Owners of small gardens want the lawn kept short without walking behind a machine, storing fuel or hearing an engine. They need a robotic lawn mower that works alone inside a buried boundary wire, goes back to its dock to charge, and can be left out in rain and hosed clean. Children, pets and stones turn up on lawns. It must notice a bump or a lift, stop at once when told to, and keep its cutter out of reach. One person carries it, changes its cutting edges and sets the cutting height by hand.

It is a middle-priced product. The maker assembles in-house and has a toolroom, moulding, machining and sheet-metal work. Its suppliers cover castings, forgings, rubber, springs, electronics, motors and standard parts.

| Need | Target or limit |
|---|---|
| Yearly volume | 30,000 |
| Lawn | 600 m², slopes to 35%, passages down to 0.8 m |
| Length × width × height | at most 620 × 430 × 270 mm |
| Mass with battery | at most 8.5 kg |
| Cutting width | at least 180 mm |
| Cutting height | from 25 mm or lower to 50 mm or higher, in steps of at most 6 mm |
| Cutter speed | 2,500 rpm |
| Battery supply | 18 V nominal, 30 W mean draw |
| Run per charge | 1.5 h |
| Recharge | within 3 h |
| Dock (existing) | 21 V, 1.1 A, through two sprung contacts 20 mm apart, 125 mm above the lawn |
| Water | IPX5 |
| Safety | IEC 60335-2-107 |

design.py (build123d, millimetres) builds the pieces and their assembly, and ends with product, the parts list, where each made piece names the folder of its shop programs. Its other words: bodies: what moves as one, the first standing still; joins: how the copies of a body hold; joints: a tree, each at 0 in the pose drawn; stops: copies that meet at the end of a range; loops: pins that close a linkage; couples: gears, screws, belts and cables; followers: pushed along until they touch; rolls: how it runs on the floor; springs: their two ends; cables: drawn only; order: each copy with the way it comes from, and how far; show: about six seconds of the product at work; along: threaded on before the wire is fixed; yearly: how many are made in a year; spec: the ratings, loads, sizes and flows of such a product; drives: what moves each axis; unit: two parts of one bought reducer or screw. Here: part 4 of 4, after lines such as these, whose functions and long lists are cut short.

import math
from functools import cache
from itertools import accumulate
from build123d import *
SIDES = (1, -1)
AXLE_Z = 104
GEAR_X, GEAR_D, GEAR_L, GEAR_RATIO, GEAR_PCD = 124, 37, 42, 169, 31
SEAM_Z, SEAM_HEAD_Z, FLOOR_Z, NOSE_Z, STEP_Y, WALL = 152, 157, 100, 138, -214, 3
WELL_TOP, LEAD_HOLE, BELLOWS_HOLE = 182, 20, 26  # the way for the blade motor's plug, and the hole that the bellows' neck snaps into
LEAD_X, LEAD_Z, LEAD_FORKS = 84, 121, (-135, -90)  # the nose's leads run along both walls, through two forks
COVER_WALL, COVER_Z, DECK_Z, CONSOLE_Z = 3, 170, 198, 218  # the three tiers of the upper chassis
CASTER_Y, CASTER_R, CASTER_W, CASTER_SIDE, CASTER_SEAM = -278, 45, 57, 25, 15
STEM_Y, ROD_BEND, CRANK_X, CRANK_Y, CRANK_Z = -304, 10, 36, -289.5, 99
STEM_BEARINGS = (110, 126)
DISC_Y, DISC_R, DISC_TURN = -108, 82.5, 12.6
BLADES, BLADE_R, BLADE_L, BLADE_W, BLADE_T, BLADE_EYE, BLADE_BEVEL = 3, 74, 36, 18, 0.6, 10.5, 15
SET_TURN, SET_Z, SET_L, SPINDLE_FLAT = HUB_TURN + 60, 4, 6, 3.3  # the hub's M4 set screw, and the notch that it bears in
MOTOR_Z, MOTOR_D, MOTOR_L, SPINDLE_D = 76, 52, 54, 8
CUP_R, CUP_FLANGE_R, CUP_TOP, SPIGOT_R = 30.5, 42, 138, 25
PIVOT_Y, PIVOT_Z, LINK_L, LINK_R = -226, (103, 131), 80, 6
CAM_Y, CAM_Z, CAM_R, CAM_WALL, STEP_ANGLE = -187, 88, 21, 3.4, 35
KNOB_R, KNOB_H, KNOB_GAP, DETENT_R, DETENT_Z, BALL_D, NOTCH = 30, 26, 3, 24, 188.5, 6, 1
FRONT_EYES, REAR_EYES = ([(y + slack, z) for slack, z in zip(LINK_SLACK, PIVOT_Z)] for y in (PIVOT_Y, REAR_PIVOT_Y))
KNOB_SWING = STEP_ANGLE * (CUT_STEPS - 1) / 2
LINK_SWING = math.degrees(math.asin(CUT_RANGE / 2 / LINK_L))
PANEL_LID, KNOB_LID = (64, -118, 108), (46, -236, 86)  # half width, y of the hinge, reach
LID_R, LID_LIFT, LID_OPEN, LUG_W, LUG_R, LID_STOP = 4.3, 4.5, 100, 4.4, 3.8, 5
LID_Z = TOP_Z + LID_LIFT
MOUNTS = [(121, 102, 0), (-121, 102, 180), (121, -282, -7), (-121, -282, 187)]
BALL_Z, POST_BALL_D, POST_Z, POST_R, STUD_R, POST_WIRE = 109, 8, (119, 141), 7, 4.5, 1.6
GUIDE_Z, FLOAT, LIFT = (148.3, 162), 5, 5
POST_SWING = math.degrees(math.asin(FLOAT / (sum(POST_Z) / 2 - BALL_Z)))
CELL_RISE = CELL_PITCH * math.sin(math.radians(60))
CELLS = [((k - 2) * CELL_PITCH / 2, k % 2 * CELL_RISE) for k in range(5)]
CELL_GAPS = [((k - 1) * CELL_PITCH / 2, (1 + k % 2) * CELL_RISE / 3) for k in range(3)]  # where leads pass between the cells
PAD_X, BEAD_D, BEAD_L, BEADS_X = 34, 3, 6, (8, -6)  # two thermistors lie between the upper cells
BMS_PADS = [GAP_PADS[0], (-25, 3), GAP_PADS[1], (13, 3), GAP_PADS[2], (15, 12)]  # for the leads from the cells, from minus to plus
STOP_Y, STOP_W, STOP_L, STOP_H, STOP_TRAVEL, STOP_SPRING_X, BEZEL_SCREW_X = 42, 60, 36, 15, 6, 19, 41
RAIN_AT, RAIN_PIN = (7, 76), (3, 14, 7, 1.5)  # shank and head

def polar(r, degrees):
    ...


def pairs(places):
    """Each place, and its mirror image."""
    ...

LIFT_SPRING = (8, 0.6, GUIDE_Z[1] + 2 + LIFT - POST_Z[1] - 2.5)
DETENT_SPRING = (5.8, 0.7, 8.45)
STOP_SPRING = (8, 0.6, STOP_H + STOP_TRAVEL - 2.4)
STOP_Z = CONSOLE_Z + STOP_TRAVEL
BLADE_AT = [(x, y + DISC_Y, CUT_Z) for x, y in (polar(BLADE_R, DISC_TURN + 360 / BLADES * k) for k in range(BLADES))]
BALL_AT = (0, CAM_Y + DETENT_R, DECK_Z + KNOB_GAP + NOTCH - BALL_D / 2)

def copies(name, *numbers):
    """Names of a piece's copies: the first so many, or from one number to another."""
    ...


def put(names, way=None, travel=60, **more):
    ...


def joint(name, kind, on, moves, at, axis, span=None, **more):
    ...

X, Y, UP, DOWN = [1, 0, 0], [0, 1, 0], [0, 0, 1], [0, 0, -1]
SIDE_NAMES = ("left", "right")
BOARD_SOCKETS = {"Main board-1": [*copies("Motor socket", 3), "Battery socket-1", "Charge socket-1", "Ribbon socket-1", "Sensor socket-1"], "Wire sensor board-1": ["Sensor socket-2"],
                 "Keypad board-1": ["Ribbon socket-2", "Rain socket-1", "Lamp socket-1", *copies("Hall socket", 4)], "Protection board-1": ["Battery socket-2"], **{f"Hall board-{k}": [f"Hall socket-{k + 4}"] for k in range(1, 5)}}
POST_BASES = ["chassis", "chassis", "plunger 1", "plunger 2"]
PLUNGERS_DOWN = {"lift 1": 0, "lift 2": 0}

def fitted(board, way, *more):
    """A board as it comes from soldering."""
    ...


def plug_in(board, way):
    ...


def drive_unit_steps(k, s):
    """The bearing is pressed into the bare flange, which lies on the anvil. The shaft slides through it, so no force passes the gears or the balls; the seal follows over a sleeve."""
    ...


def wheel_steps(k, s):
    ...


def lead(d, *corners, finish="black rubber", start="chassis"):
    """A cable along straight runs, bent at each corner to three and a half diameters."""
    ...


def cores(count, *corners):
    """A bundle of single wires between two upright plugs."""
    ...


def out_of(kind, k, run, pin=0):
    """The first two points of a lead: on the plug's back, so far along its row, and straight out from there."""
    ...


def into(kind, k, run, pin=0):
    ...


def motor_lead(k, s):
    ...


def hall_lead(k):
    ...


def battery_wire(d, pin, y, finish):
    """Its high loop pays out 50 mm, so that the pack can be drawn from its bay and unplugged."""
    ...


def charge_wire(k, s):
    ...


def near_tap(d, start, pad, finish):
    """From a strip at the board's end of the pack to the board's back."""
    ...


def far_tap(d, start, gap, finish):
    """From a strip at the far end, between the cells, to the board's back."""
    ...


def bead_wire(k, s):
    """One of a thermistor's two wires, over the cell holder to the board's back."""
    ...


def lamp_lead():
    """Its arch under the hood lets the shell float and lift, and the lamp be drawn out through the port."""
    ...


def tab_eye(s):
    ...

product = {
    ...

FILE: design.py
    "bodies": {
        "chassis": ["Lower chassis-1"],
        **{f"{side} wheel": [f"{n}-{k}" for n in ("Gearbox output", "Wheel bearing inner ring", "Drive hub", "Wheel core", "Tread", "Wheel washer", "Wheel nut", "Wheel cap")] for k, side in enumerate(SIDE_NAMES, 1)},
        **{f"{side} rotor": [f"Wheel motor rotor-{k}"] for k, side in enumerate(SIDE_NAMES, 1)},
        "caster rod": ["Caster rod-1", *copies("Caster bearing inner ring", 4), *copies("Axle cap", 2)],
        "caster wheel": ["Caster barrel-1", "Caster cover-1", *copies("Caster bearing outer ring", 3, 4)],
        "lower link": ["Deck link-1"], "upper link": ["Deck link-2"],
        "deck": ["Motor cup-1", "Motor plate-1", "Cup O-ring-1", "Spindle seal-1", "Blade motor stator-1", "Guard-1", "Bellows tie-1", *copies("Motor screw, thread lock", 4), *copies("Guard screw", 4), *copies("Hinge pin", 5, 6), *copies("Pin clip", 5, 6)],
        "disc": ["Blade motor rotor-1", "Disc hub-1", "Hub set screw, thread lock-1", "Cutting disc-1", *[c for n in ("Disc screw, thread lock", "Blade insert", "Blade screw, thread lock") for c in copies(n, BLADES)]],
        **{f"blade {k}": [f"Blade-{k}"] for k in range(1, BLADES + 1)},
        "knob": ["Height knob-1", "Height cam-1", "Cam clip-1", "Knob screw-1"], "detent": ["Detent ball-1"],
        **{f"plunger {k}": [f"Lift plunger-{k}", f"Post spring-{k + 2}", f"Post boot-{k + 2}"] for k in (1, 2)},
        **{f"post {k}": [f"Post head-{k}"] for k in range(1, 5)},
        "shell": ["Shell-1", "Nose lens-1", "Nose lamp-1", *copies("Lens screw", 2), *copies("Lid magnet", 2), *[c for n in ("Lid pin", "Shell magnet", "Mount foot", "Mount socket") for c in copies(n, 4)]],
        "panel lid": ["Panel lid-1", "Lid magnet-3"], "knob lid": ["Knob lid-1", "Lid magnet-4"], "stop button": ["Stop button-1", "Stop magnet-1"],
    },
    # Medium-strength retaining compound keeps the wheel bearings' inner rings from creeping on their shafts; the gearbox's own bearing takes the thrust.
    "joins": [
        *[[f"{a}-{k}", f"{b}-{k}", how] for k in (1, 2) for a, b, how in (("Wheel bearing outer ring", "Drive flange", "press"), ("Wheel bearing inner ring", "Gearbox output", "glue"), ("Wheel shaft seal", "Drive flange", "press"),
                                                                           ("Tread", "Wheel core", "overmould"), ("Wheel cap", "Wheel core", "snap"))],
        ["Caster barrel-1", "Caster cover-1", "weld"],
        *[[f"Caster bearing outer ring-{k}", seat, "press"] for k, seat in enumerate(["Nose plate-1", "Nose plate-1", "Caster barrel-1", "Caster cover-1"], 1)],
        *[[ring, "Caster rod-1", "glue"] for ring in copies("Caster bearing inner ring", 4)], *[[cap, "Caster rod-1", "press"] for cap in copies("Axle cap", 2)],
        ["Spindle seal-1", "Motor plate-1", "press"], ["Deck bellows-1", "Lower chassis-1", "snap"],
        *[[f"Hinge pin-{k}", seat, "press"] for k, seat in enumerate([seat for seat in (*copies("Hinge bracket", 2), "Motor cup-1") for _ in PIVOT_Z], 1)],
        *[[sleeve, "Lower chassis-1", "press"] for sleeve in copies("Contact sleeve", 2)], ["Nose lamp-1", "Nose lens-1", "glue"], ["Lamp grommet-1", "Upper chassis-1", "snap"],
        *[[insert, "Cutting disc-1", "press"] for insert in copies("Blade insert", BLADES)],
        *[[pin, "Shell-1", "press"] for pin in copies("Lid pin", 4)], *[[magnet, "Shell-1", "glue"] for magnet in copies("Shell magnet", 4)],
        *[[f"Lid magnet-{k}", seat, "glue"] for k, seat in enumerate(["Shell-1", "Shell-1", "Panel lid-1", "Knob lid-1"], 1)],
        *[[foot, "Shell-1", "snap"] for foot in copies("Mount foot", 4)], *[[f"Mount socket-{k}", f"Mount foot-{k}", "press"] for k in range(1, 5)],
        *[[f"Post spring-{k}", end, "clamp"] for k, base in enumerate(["Lower chassis-1", "Lower chassis-1", *copies("Lift plunger", 2)], 1) for end in (base, f"Post head-{k}")],
        ["Stop magnet-1", "Stop button-1", "glue"], ["Display window-1", "Upper chassis-1", "glue"], ["Membrane vent-1", "Upper chassis-1", "glue"], ["Display-1", "Keypad board-1", "solder"],
        # the bond is also the seal round keys and electrodes
        ["Keymat-1", "Upper chassis-1", "glue"], *[[electrode, "Upper chassis-1", "glue"] for electrode in copies("Rain electrode", 2)],
        *[[cell, holder, "glue"] for cell in copies("Cell", 5) for holder in copies("Cell holder", 2)],
        *[[f"Cell strip-{k}", f"Cell-{k + j}", "weld"] for k in range(1, 5) for j in (0, 1)], ["Cell tab-1", "Cell-5", "weld"], ["Cell tab-2", "Cell-1", "weld"],
        *[join for board, sockets in BOARD_SOCKETS.items() for socket in sockets for join in ([socket, board, "solder"], [socket.replace("socket", "plug"), socket, "press"])],
        *[[f"Cell insulating ring-{k}", f"Cell-{k}", "glue"] for k in range(1, 6)], *[[bead, "Cell-2", "glue"] for bead in copies("Cell thermistor", 2)],
        ["Pack tray-1", "Pack lid-1", "weld"], *[[pad, "Pack lid-1", "glue"] for pad in copies("Battery pad", 2)],
    ],
    "joints": [
        *[joint(f"{side} drive", "hinge", "chassis", f"{side} wheel", (s * GEAR_X, 0, AXLE_Z), X) for s, side in zip(SIDES, SIDE_NAMES)],
        *[joint(f"{side} rotor", "hinge", "chassis", f"{side} rotor", (s * (GEAR_X - GEAR_L), 0, AXLE_Z), X) for s, side in zip(SIDES, SIDE_NAMES)],
        joint("caster swivel", "hinge", "chassis", "caster rod", (0, STEM_Y, STEM_BEARINGS[0]), UP),
        joint("caster roll", "hinge", "caster rod", "caster wheel", (0, CASTER_Y, CASTER_R), X),
        joint("cutting height", "hinge", "chassis", "knob", (0, CAM_Y, DECK_Z), UP, [-KNOB_SWING, KNOB_SWING], holds_by=["Detent ball-1", "Height knob-1"]),
        joint("detent", "slide", "chassis", "detent", BALL_AT, UP, [-NOTCH - 0.2, 0]),
        joint("deck hinge", "hinge", "chassis", "lower link", (0, *FRONT_EYES[0]), X, [-LINK_SWING, LINK_SWING]),
        joint("upper link", "hinge", "chassis", "upper link", (0, *FRONT_EYES[1]), X),
        joint("deck level", "hinge", "lower link", "deck", (0, *REAR_EYES[0]), X),
        joint("cutting disc", "hinge", "deck", "disc", (0, DISC_Y, MOTOR_Z), UP),
        *[joint(f"blade {k}", "hinge", "disc", f"blade {k}", at, UP) for k, at in enumerate(BLADE_AT, 1)],
        *[joint(f"lift {k}", "slide", "chassis", f"plunger {k}", (x, y, SEAM_Z), UP, [0, LIFT]) for k, (x, y, _) in enumerate(MOUNTS[2:], 1)],
        # the posts bend any way and their heads are balls, so the shell also floats 3 mm sideways; only fore and aft is jointed
        *[joint(f"float {k}", "hinge", base, f"post {k}", (x, y, sum(POST_Z) / 2), X, [-POST_SWING, POST_SWING], flexes=f"Post spring-{k}", after=PLUNGERS_DOWN) for k, (base, (x, y, _)) in enumerate(zip(POST_BASES, MOUNTS), 1)],
        joint("shell", "hinge", "post 1", "shell", (*MOUNTS[0][:2], BALL_Z), X, [-POST_SWING, POST_SWING], after=PLUNGERS_DOWN),
        # a pair of magnets holds each lid shut with 4 N; once free of them it swings by hand
        *[joint(name, "hinge", "shell", name, (0, y, LID_Z), X, [0, LID_OPEN], holds_by="hand") for name, (_, y, _) in (("panel lid", PANEL_LID), ("knob lid", KNOB_LID))],
        joint("stop button", "slide", "chassis", "stop button", (0, STOP_Y, STOP_Z), UP, [-STOP_TRAVEL, 0]),
    ],
    "loops": [{"between": ["upper link", "deck"], "at": [0, *REAR_EYES[1]], "axis": X},
              *[{"between": ["shell", f"post {k}"], "at": [x, y, BALL_Z], "axis": X, "type": "ball"} for k, (x, y, _) in enumerate(MOUNTS[1:], 2)]],
    "stops": [{"joint": "stop button", "at": 0, "between": ["Stop button-1", "Stop bezel-1"]}, {"joint": "stop button", "at": -STOP_TRAVEL, "between": ["Stop button-1", "Upper chassis-1"]},
              *[{"joint": f"lift {k}", "at": at, "between": [f"Lift plunger-{k}", half]} for k in (1, 2) for at, half in ((0, "Lower chassis-1"), (LIFT, "Upper chassis-1"))],
              *[{"joint": "cutting height", "at": s * KNOB_SWING, "between": ["Height knob-1", "Upper chassis-1"]} for s in SIDES],
              *[{"joint": name.lower(), "at": at, "between": [f"{name}-1", "Shell-1"]} for name in ("Panel lid", "Knob lid") for at in (0, LID_OPEN)]],
    "couples": [{"follows": f"{side} rotor", "drive": f"{side} drive", "ratio": GEAR_RATIO, "between": [f"Wheel motor rotor-{k}", f"Gearbox output-{k}"], "unit": True} for k, side in enumerate(SIDE_NAMES, 1)],
    "followers": [{"joint": "deck hinge", "between": ["Motor cup-1", "Height cam-1"], "toward": -1}, {"joint": "detent", "between": ["Detent ball-1", "Height knob-1"], "toward": 1}],
    "springs": [{"copy": "Detent spring-1", "from": ["chassis", [*BALL_AT[:2], DETENT_Z]], "to": ["detent", [*BALL_AT[:2], DETENT_Z + DETENT_SPRING[2]]]},
                {"copy": "Deck bellows-1", "from": ["chassis", [0, DISC_Y, WELL_TOP]], "to": ["deck", [0, DISC_Y, CUP_TOP]]},
                *[{"copy": f"Stop spring-{k}", "from": ["chassis", [s * STOP_SPRING_X, STOP_Y, CONSOLE_Z]], "to": ["stop button", [s * STOP_SPRING_X, STOP_Y, CONSOLE_Z + STOP_SPRING[2]]]} for k, s in enumerate(SIDES, 1)],
                *[{"copy": f"Lift spring-{k}", "from": [f"plunger {k}", [x, y, POST_Z[1] + 2.5]], "to": ["chassis", [x, y, POST_Z[1] + 2.5 + LIFT_SPRING[2]]]} for k, (x, y, _) in enumerate(MOUNTS[2:], 1)],
                *[{"copy": f"{name}-{k}", "from": [base, [x, y, POST_Z[1]]], "to": [f"post {k}", [x, y, POST_Z[0]]]} for name in ("Post spring", "Post boot") for k, (base, (x, y, _)) in enumerate(zip(POST_BASES, MOUNTS), 1)]],
    "rolls": {"along": [0, -1, 0], "wheels": [["left drive", "Tread-1"], ["right drive", "Tread-2"], ["caster roll", "Caster barrel-1"]]},
    "drives": [*[{"joint": f"{side} drive", "by": [f"Wheel motor stator-{k}", f"Wheel motor rotor-{k}"], "rated": 3, "peak": 4.5, "speed": 180} for k, side in enumerate(SIDE_NAMES, 1)],
               {"joint": "cutting disc", "by": ["Blade motor stator-1", "Blade motor rotor-1"], "rated": 0.15, "peak": 0.3, "speed": 15000}],
    # Rails: VM 18 V (21 V full), 5 A lasting and 7.4 A for a second, from the 5S pack through its protection board, the battery lead, a 7 A fuse and the main switch. The power key turns that on,
    # and the controller holds it or lets it go; off, the bridges are dead and the board draws nothing. The dock feeds VM 21 V, 1.1 A through the charging contacts, a 2 A fuse and a switch.
    # +5 V, 0.5 A from a converter that VM or the dock feeds, so that the dock wakes a flat mower; +3.3 V, 0.4 A from a regulator on +5 V. The pack's current is read both ways.
    # Each of the three motors has a bridge on the main board (5.5 A peak) and one lead for three phases and its Hall encoder. They brake electrically.
    # A shunt under each bridge trips a comparator that ends the pulse: at 1.7 A for a wheel, 4 A for the blade.
    # The wire sensor board's two outputs reach the controller by a four-wire lead. Hall boards (three wires each), rain electrodes, keys and display are read on the keypad board, and that by I2C through the ribbon.
    # The keypad board switches the nose lamp (5 V, 60 mA) through a two-core lead. One thermistor on the cells is the protection board's, the other the controller's.
    # The stop button's two Hall switches, and a lift, clear a latch on the main board: the controller brakes, and all three bridges lose their enable a second later, until the start key is pressed.
    # The rain electrodes' wires are spot-welded on. Each of the battery's two power wires is a pair, one to a pin, and is drawn as one
    "cables": [
        *[motor_lead(k, s) for k, s in enumerate(SIDES, 1)],
        lead(4, (0, DISC_Y, MOTOR_Z + MOTOR_L), (0, DISC_Y, 198), *into("Motor", 3, 42.8), start="deck"),
        battery_wire(1.8, 3.75, 68.2, "red plastic"), battery_wire(1.2, 0, 66.6, "white plastic"), battery_wire(1.8, -3.75, 65, "black plastic"),
        far_tap(1.8, tab_eye(-1), CELL_GAPS[0], "black plastic"), far_tap(1.2, CELLS[2], CELL_GAPS[1], "white plastic"), far_tap(1.2, CELLS[4], CELL_GAPS[2], "white plastic"),
        near_tap(1.8, tab_eye(1), BMS_PADS[5], "red plastic"),
        *[near_tap(1.2, ((CELLS[k][0] + CELLS[k + 1][0]) / 2, CELL_RISE / 2), BMS_PADS[k + 1], "white plastic") for k in (0, 2)],
        *[bead_wire(k, s) for k in range(len(BEADS_X)) for s in SIDES],
        *[charge_wire(k, s) for k, s in enumerate(SIDES, 1)], lamp_lead(),
        *cores(4, *out_of("Sensor", 2, 5), (0, -261, 164.6), (-10, -256, 160), (-44, -256, 160), (-56, -232, 156), (-58, -207, 146), (-58, -192, LEAD_Z), (-LEAD_X, -160, LEAD_Z), (-LEAD_X, -70, LEAD_Z), (-92, -50, 130), (-92, -5, 130),
               (-92, -5, 151.6), *into("Sensor", 1, 6)),
        *[wire for k in range(1, 5) for wire in hall_lead(k)],
        *[lead(1.2, (*at, CONSOLE_Z - RAIN_PIN[1]), (*at, 197.9 - run), *into("Rain", 1, run, pin), finish="white plastic") for at, run, pin in zip(pairs([RAIN_AT]), (5, 8), (1, -1))],
        lead(1, *out_of("Ribbon", 1, 9), (-12, -5, 160), (-12, -5, 171), (-12, 60, 171), (-12, 60, 182), *into("Ribbon", 2, 10.4), finish="grey plastic"),  # folded, so that the upper chassis can be lifted
    ],
    # The lamp's lead comes in its grommet, so the lamp hangs on the upper half until the lens takes it.
    # Plugs are listed with their boards; a lead between two groups (the ribbon, the battery's) is plugged in as the second group is offered up
    "order": [
        put("Lower chassis-1"),
        put(copies("Contact sleeve", 2), UP), put(copies("Contact O-ring", 2), DOWN), put(copies("Charging contact", 2), DOWN), put(copies("Contact screw", 2), DOWN),
        put(copies("Ring terminal", 2), UP), put(copies("Contact nut", 2), UP),
        {"group": "linkage", "steps": [
            put("Motor cup-1"), put("Deck bellows-1", UP), put("Bellows tie-1", in_place="tied"),
            put(copies("Deck link", 2), [0, -1, 0], 110), put(copies("Hinge pin", 5, 6), X, 80), put(copies("Pin clip", 5, 6), [0, 1, 0], 12),
            put("Hinge bracket-1", X), put("Hinge bracket-2", [-1, 0, 0]), put(copies("Hinge pin", 1, 2), X, 80), put(copies("Hinge pin", 3, 4), [-1, 0, 0], 80), put(copies("Pin clip", 4), [0, -1, 0], 20)]},
        put("@linkage", DOWN, 180), put(copies("Bracket screw", 4), DOWN, 120),
        put("Height cam-1", DOWN, 150), put("Cam O-ring-1", UP), put("Cam clip-1", [-1, 0, 0], 30),
        {"group": "spindle", "steps": [
            put("Motor plate-1"), put("Spindle seal-1", UP, 20), put(["Blade motor stator-1", "Blade motor rotor-1"], UP, 40), put(copies("Motor screw, thread lock", 4), DOWN),
            put("Disc hub-1", DOWN), put("Hub set screw, thread lock-1", [*polar(1, DISC_TURN + SET_TURN), 0], 20), put("Cup O-ring-1", UP, 70)]},
        put("@spindle", DOWN, 80), put("Guard-1", DOWN), put(copies("Guard screw", 4), DOWN),
        *[step for k, s in enumerate(SIDES, 1) for step in ({"group": f"drive {k}", "steps": drive_unit_steps(k, s)}, put(f"@drive {k}", [s, 0, 0], 120), put(copies("Flange screw", 4 * k - 3, 4 * k), [s, 0, 0]))],
        {"group": "caster", "steps": [
            put("Nose plate-1"), put(["Caster bearing outer ring-1", "Caster bearing inner ring-1"], DOWN, 30), put(["Caster bearing outer ring-2", "Caster bearing inner ring-2"], UP, 30),
            put("Caster rod-1", DOWN), put("Axle cap-1", UP, 20),
            {"group": "barrel", "steps": [put("Caster barrel-1"), put("Caster cover-1", [-1, 0, 0], 20), put(["Caster bearing outer ring-3", "Caster bearing inner ring-3"], X, 20),
                                          put(["Caster bearing outer ring-4", "Caster bearing inner ring-4"], [-1, 0, 0], 20)]},
            put("@barrel", [-1, 0, 0], 70), put("Axle cap-2", [-1, 0, 0], 20)]},
        put("@caster", DOWN, 120), put(copies("Nose plate screw", 4), DOWN, 140),
        fitted("Main board-1", UP), put("@Main board-1", UP), put(copies("Main board screw", 4), UP), plug_in("Main board-1", UP),
        fitted("Wire sensor board-1", UP), put("@Wire sensor board-1", UP), put(copies("Wire board screw", 2), UP), plug_in("Wire sensor board-1", UP),
        put(copies("Lift plunger", 2), UP), put(copies("Lift spring", 2), UP), put("Main gasket-1", UP),
        {"group": "upper half", "steps": [
            put("Upper chassis-1"), put("Display window-1", UP), put("Membrane vent-1", UP), put("Lamp grommet-1", UP), put(copies("Rain electrode", 2), UP), put("Keymat-1", DOWN, 80),
            fitted("Keypad board-1", DOWN, put("Display-1", UP)), put("@Keypad board-1", DOWN, 80), put(copies("Keypad screw", 6), DOWN, 80), plug_in("Keypad board-1", DOWN),
            *[step for board in copies("Hall board", 4) for step in (fitted(board, DOWN), put(f"@{board}", DOWN))], put(copies("Hall board screw", 8), DOWN), put(copies("Hall plug", 5, 8), DOWN, 15),
            put(copies("Stop spring", 2), UP),
            {"group": "button", "steps": [put("Stop button-1"), put("Stop magnet-1", DOWN)]}, put("@button", UP), put("Stop bezel-1", UP), put(copies("Bezel screw", 2), UP)]},
        put("@upper half", UP, 80), put(copies("Seam screw", 12), UP),
        put("Detent spring-1", UP), put("Detent ball-1", UP), put("Height knob-1", UP), put("Knob screw-1", UP),
        put(copies("Post spring", 4), DOWN), put(copies("Post boot", 4), DOWN), put(copies("Post head", 4), DOWN),
        {"group": "shell", "steps": [
            put("Shell-1"), put(copies("Shell magnet", 4), DOWN, 140), put(copies("Lid magnet", 2), UP, 20),
            *[step for k, name in enumerate(("Panel lid", "Knob lid"), 3) for step in ({"group": name, "steps": [put(f"{name}-1"), put(f"Lid magnet-{k}", DOWN, 20)]}, put(f"@{name}", UP))],
            put(["Lid pin-1", "Lid pin-3"], X, 20), put(["Lid pin-2", "Lid pin-4"], [-1, 0, 0], 20)]},
        put("@shell", UP, 200),
        {"group": "lens", "steps": [put("Nose lens-1"), put("Nose lamp-1", UP, 20)]}, put("@lens", [0, -1, 0]), put(copies("Lens screw", 2), DOWN, 100),
        *[step for k in range(1, 5) for step in ({"group": f"foot {k}", "steps": [put(f"Mount foot-{k}"), put(f"Mount socket-{k}", UP, 30)]}, put(f"@foot {k}", DOWN, 80))],
        put("Handle-1", DOWN), put(copies("Handle screw", 4), DOWN),
        {"group": "battery", "steps": [
            put("Cell holder-1"), put(copies("Cell", 5), [-1, 0, 0], 30), put("Cell holder-2", [-1, 0, 0], 30), put(copies("Cell thermistor", 2), UP, 20),
            put(copies("Cell insulating ring", 5)[::2], X, 20), put(copies("Cell insulating ring", 5)[1::2], [-1, 0, 0], 20), put(["Cell strip-1", "Cell strip-3", "Cell tab-1"], X, 20),
            put(["Cell strip-2", "Cell strip-4", "Cell tab-2"], [-1, 0, 0], 20), fitted("Protection board-1", X), put("@Protection board-1", X, 20), put(copies("Protection board screw", 2), X, 20),
            put("Pack tray-1", DOWN, 30), put("Pack lid-1", UP, 30), plug_in("Protection board-1", X), put(copies("Battery pad", 2), UP, 20)]},
        put("@battery", DOWN, 130),
        {"group": "hatch", "steps": [put("Battery hatch-1"), put("Hatch gasket-1", UP, 20)]}, put("@hatch", path=[[0, 0, -30], [0, 20, 0], [0, 0, -60]]), put(copies("Hatch screw", 4), DOWN),
        {"group": "disc", "steps": [put("Cutting disc-1"), put(copies("Blade insert", BLADES), DOWN, 20), put(copies("Blade", BLADES), DOWN, 20), put(copies("Blade screw, thread lock", BLADES), DOWN, 20)]},
        put("@disc", DOWN), put(copies("Disc screw, thread lock", BLADES), DOWN),
        *[step for k, s in enumerate(SIDES, 1) for step in wheel_steps(k, s)],
    ],
    "show": [{"move": {"knob lid": LID_OPEN}, "seconds": 0.6}, {"move": {"cutting height": -KNOB_SWING}, "seconds": 0.8}, {"move": {"knob lid": 0}, "seconds": 0.5},
             {"move": {"roll": 400, "cutting disc": 2160}, "seconds": 2.5, "steady": True}, {"move": {"float 1": POST_SWING, "lift 1": 0}, "seconds": 0.3},
             {"move": {"float 1": 0, "lift 1": 0, "roll": 250, "caster swivel": 180, "cutting disc": 3240}, "seconds": 1.3, "steady": True}],
    "spec": {"size": [380, 549, None], "grams": 7300, "volts": 18, "watts": 30, "ip": 45, "run_hours": 1.5, "rpm": 2500, "use": "outdoor"},  # the rating is IPX5, with no first digit
}
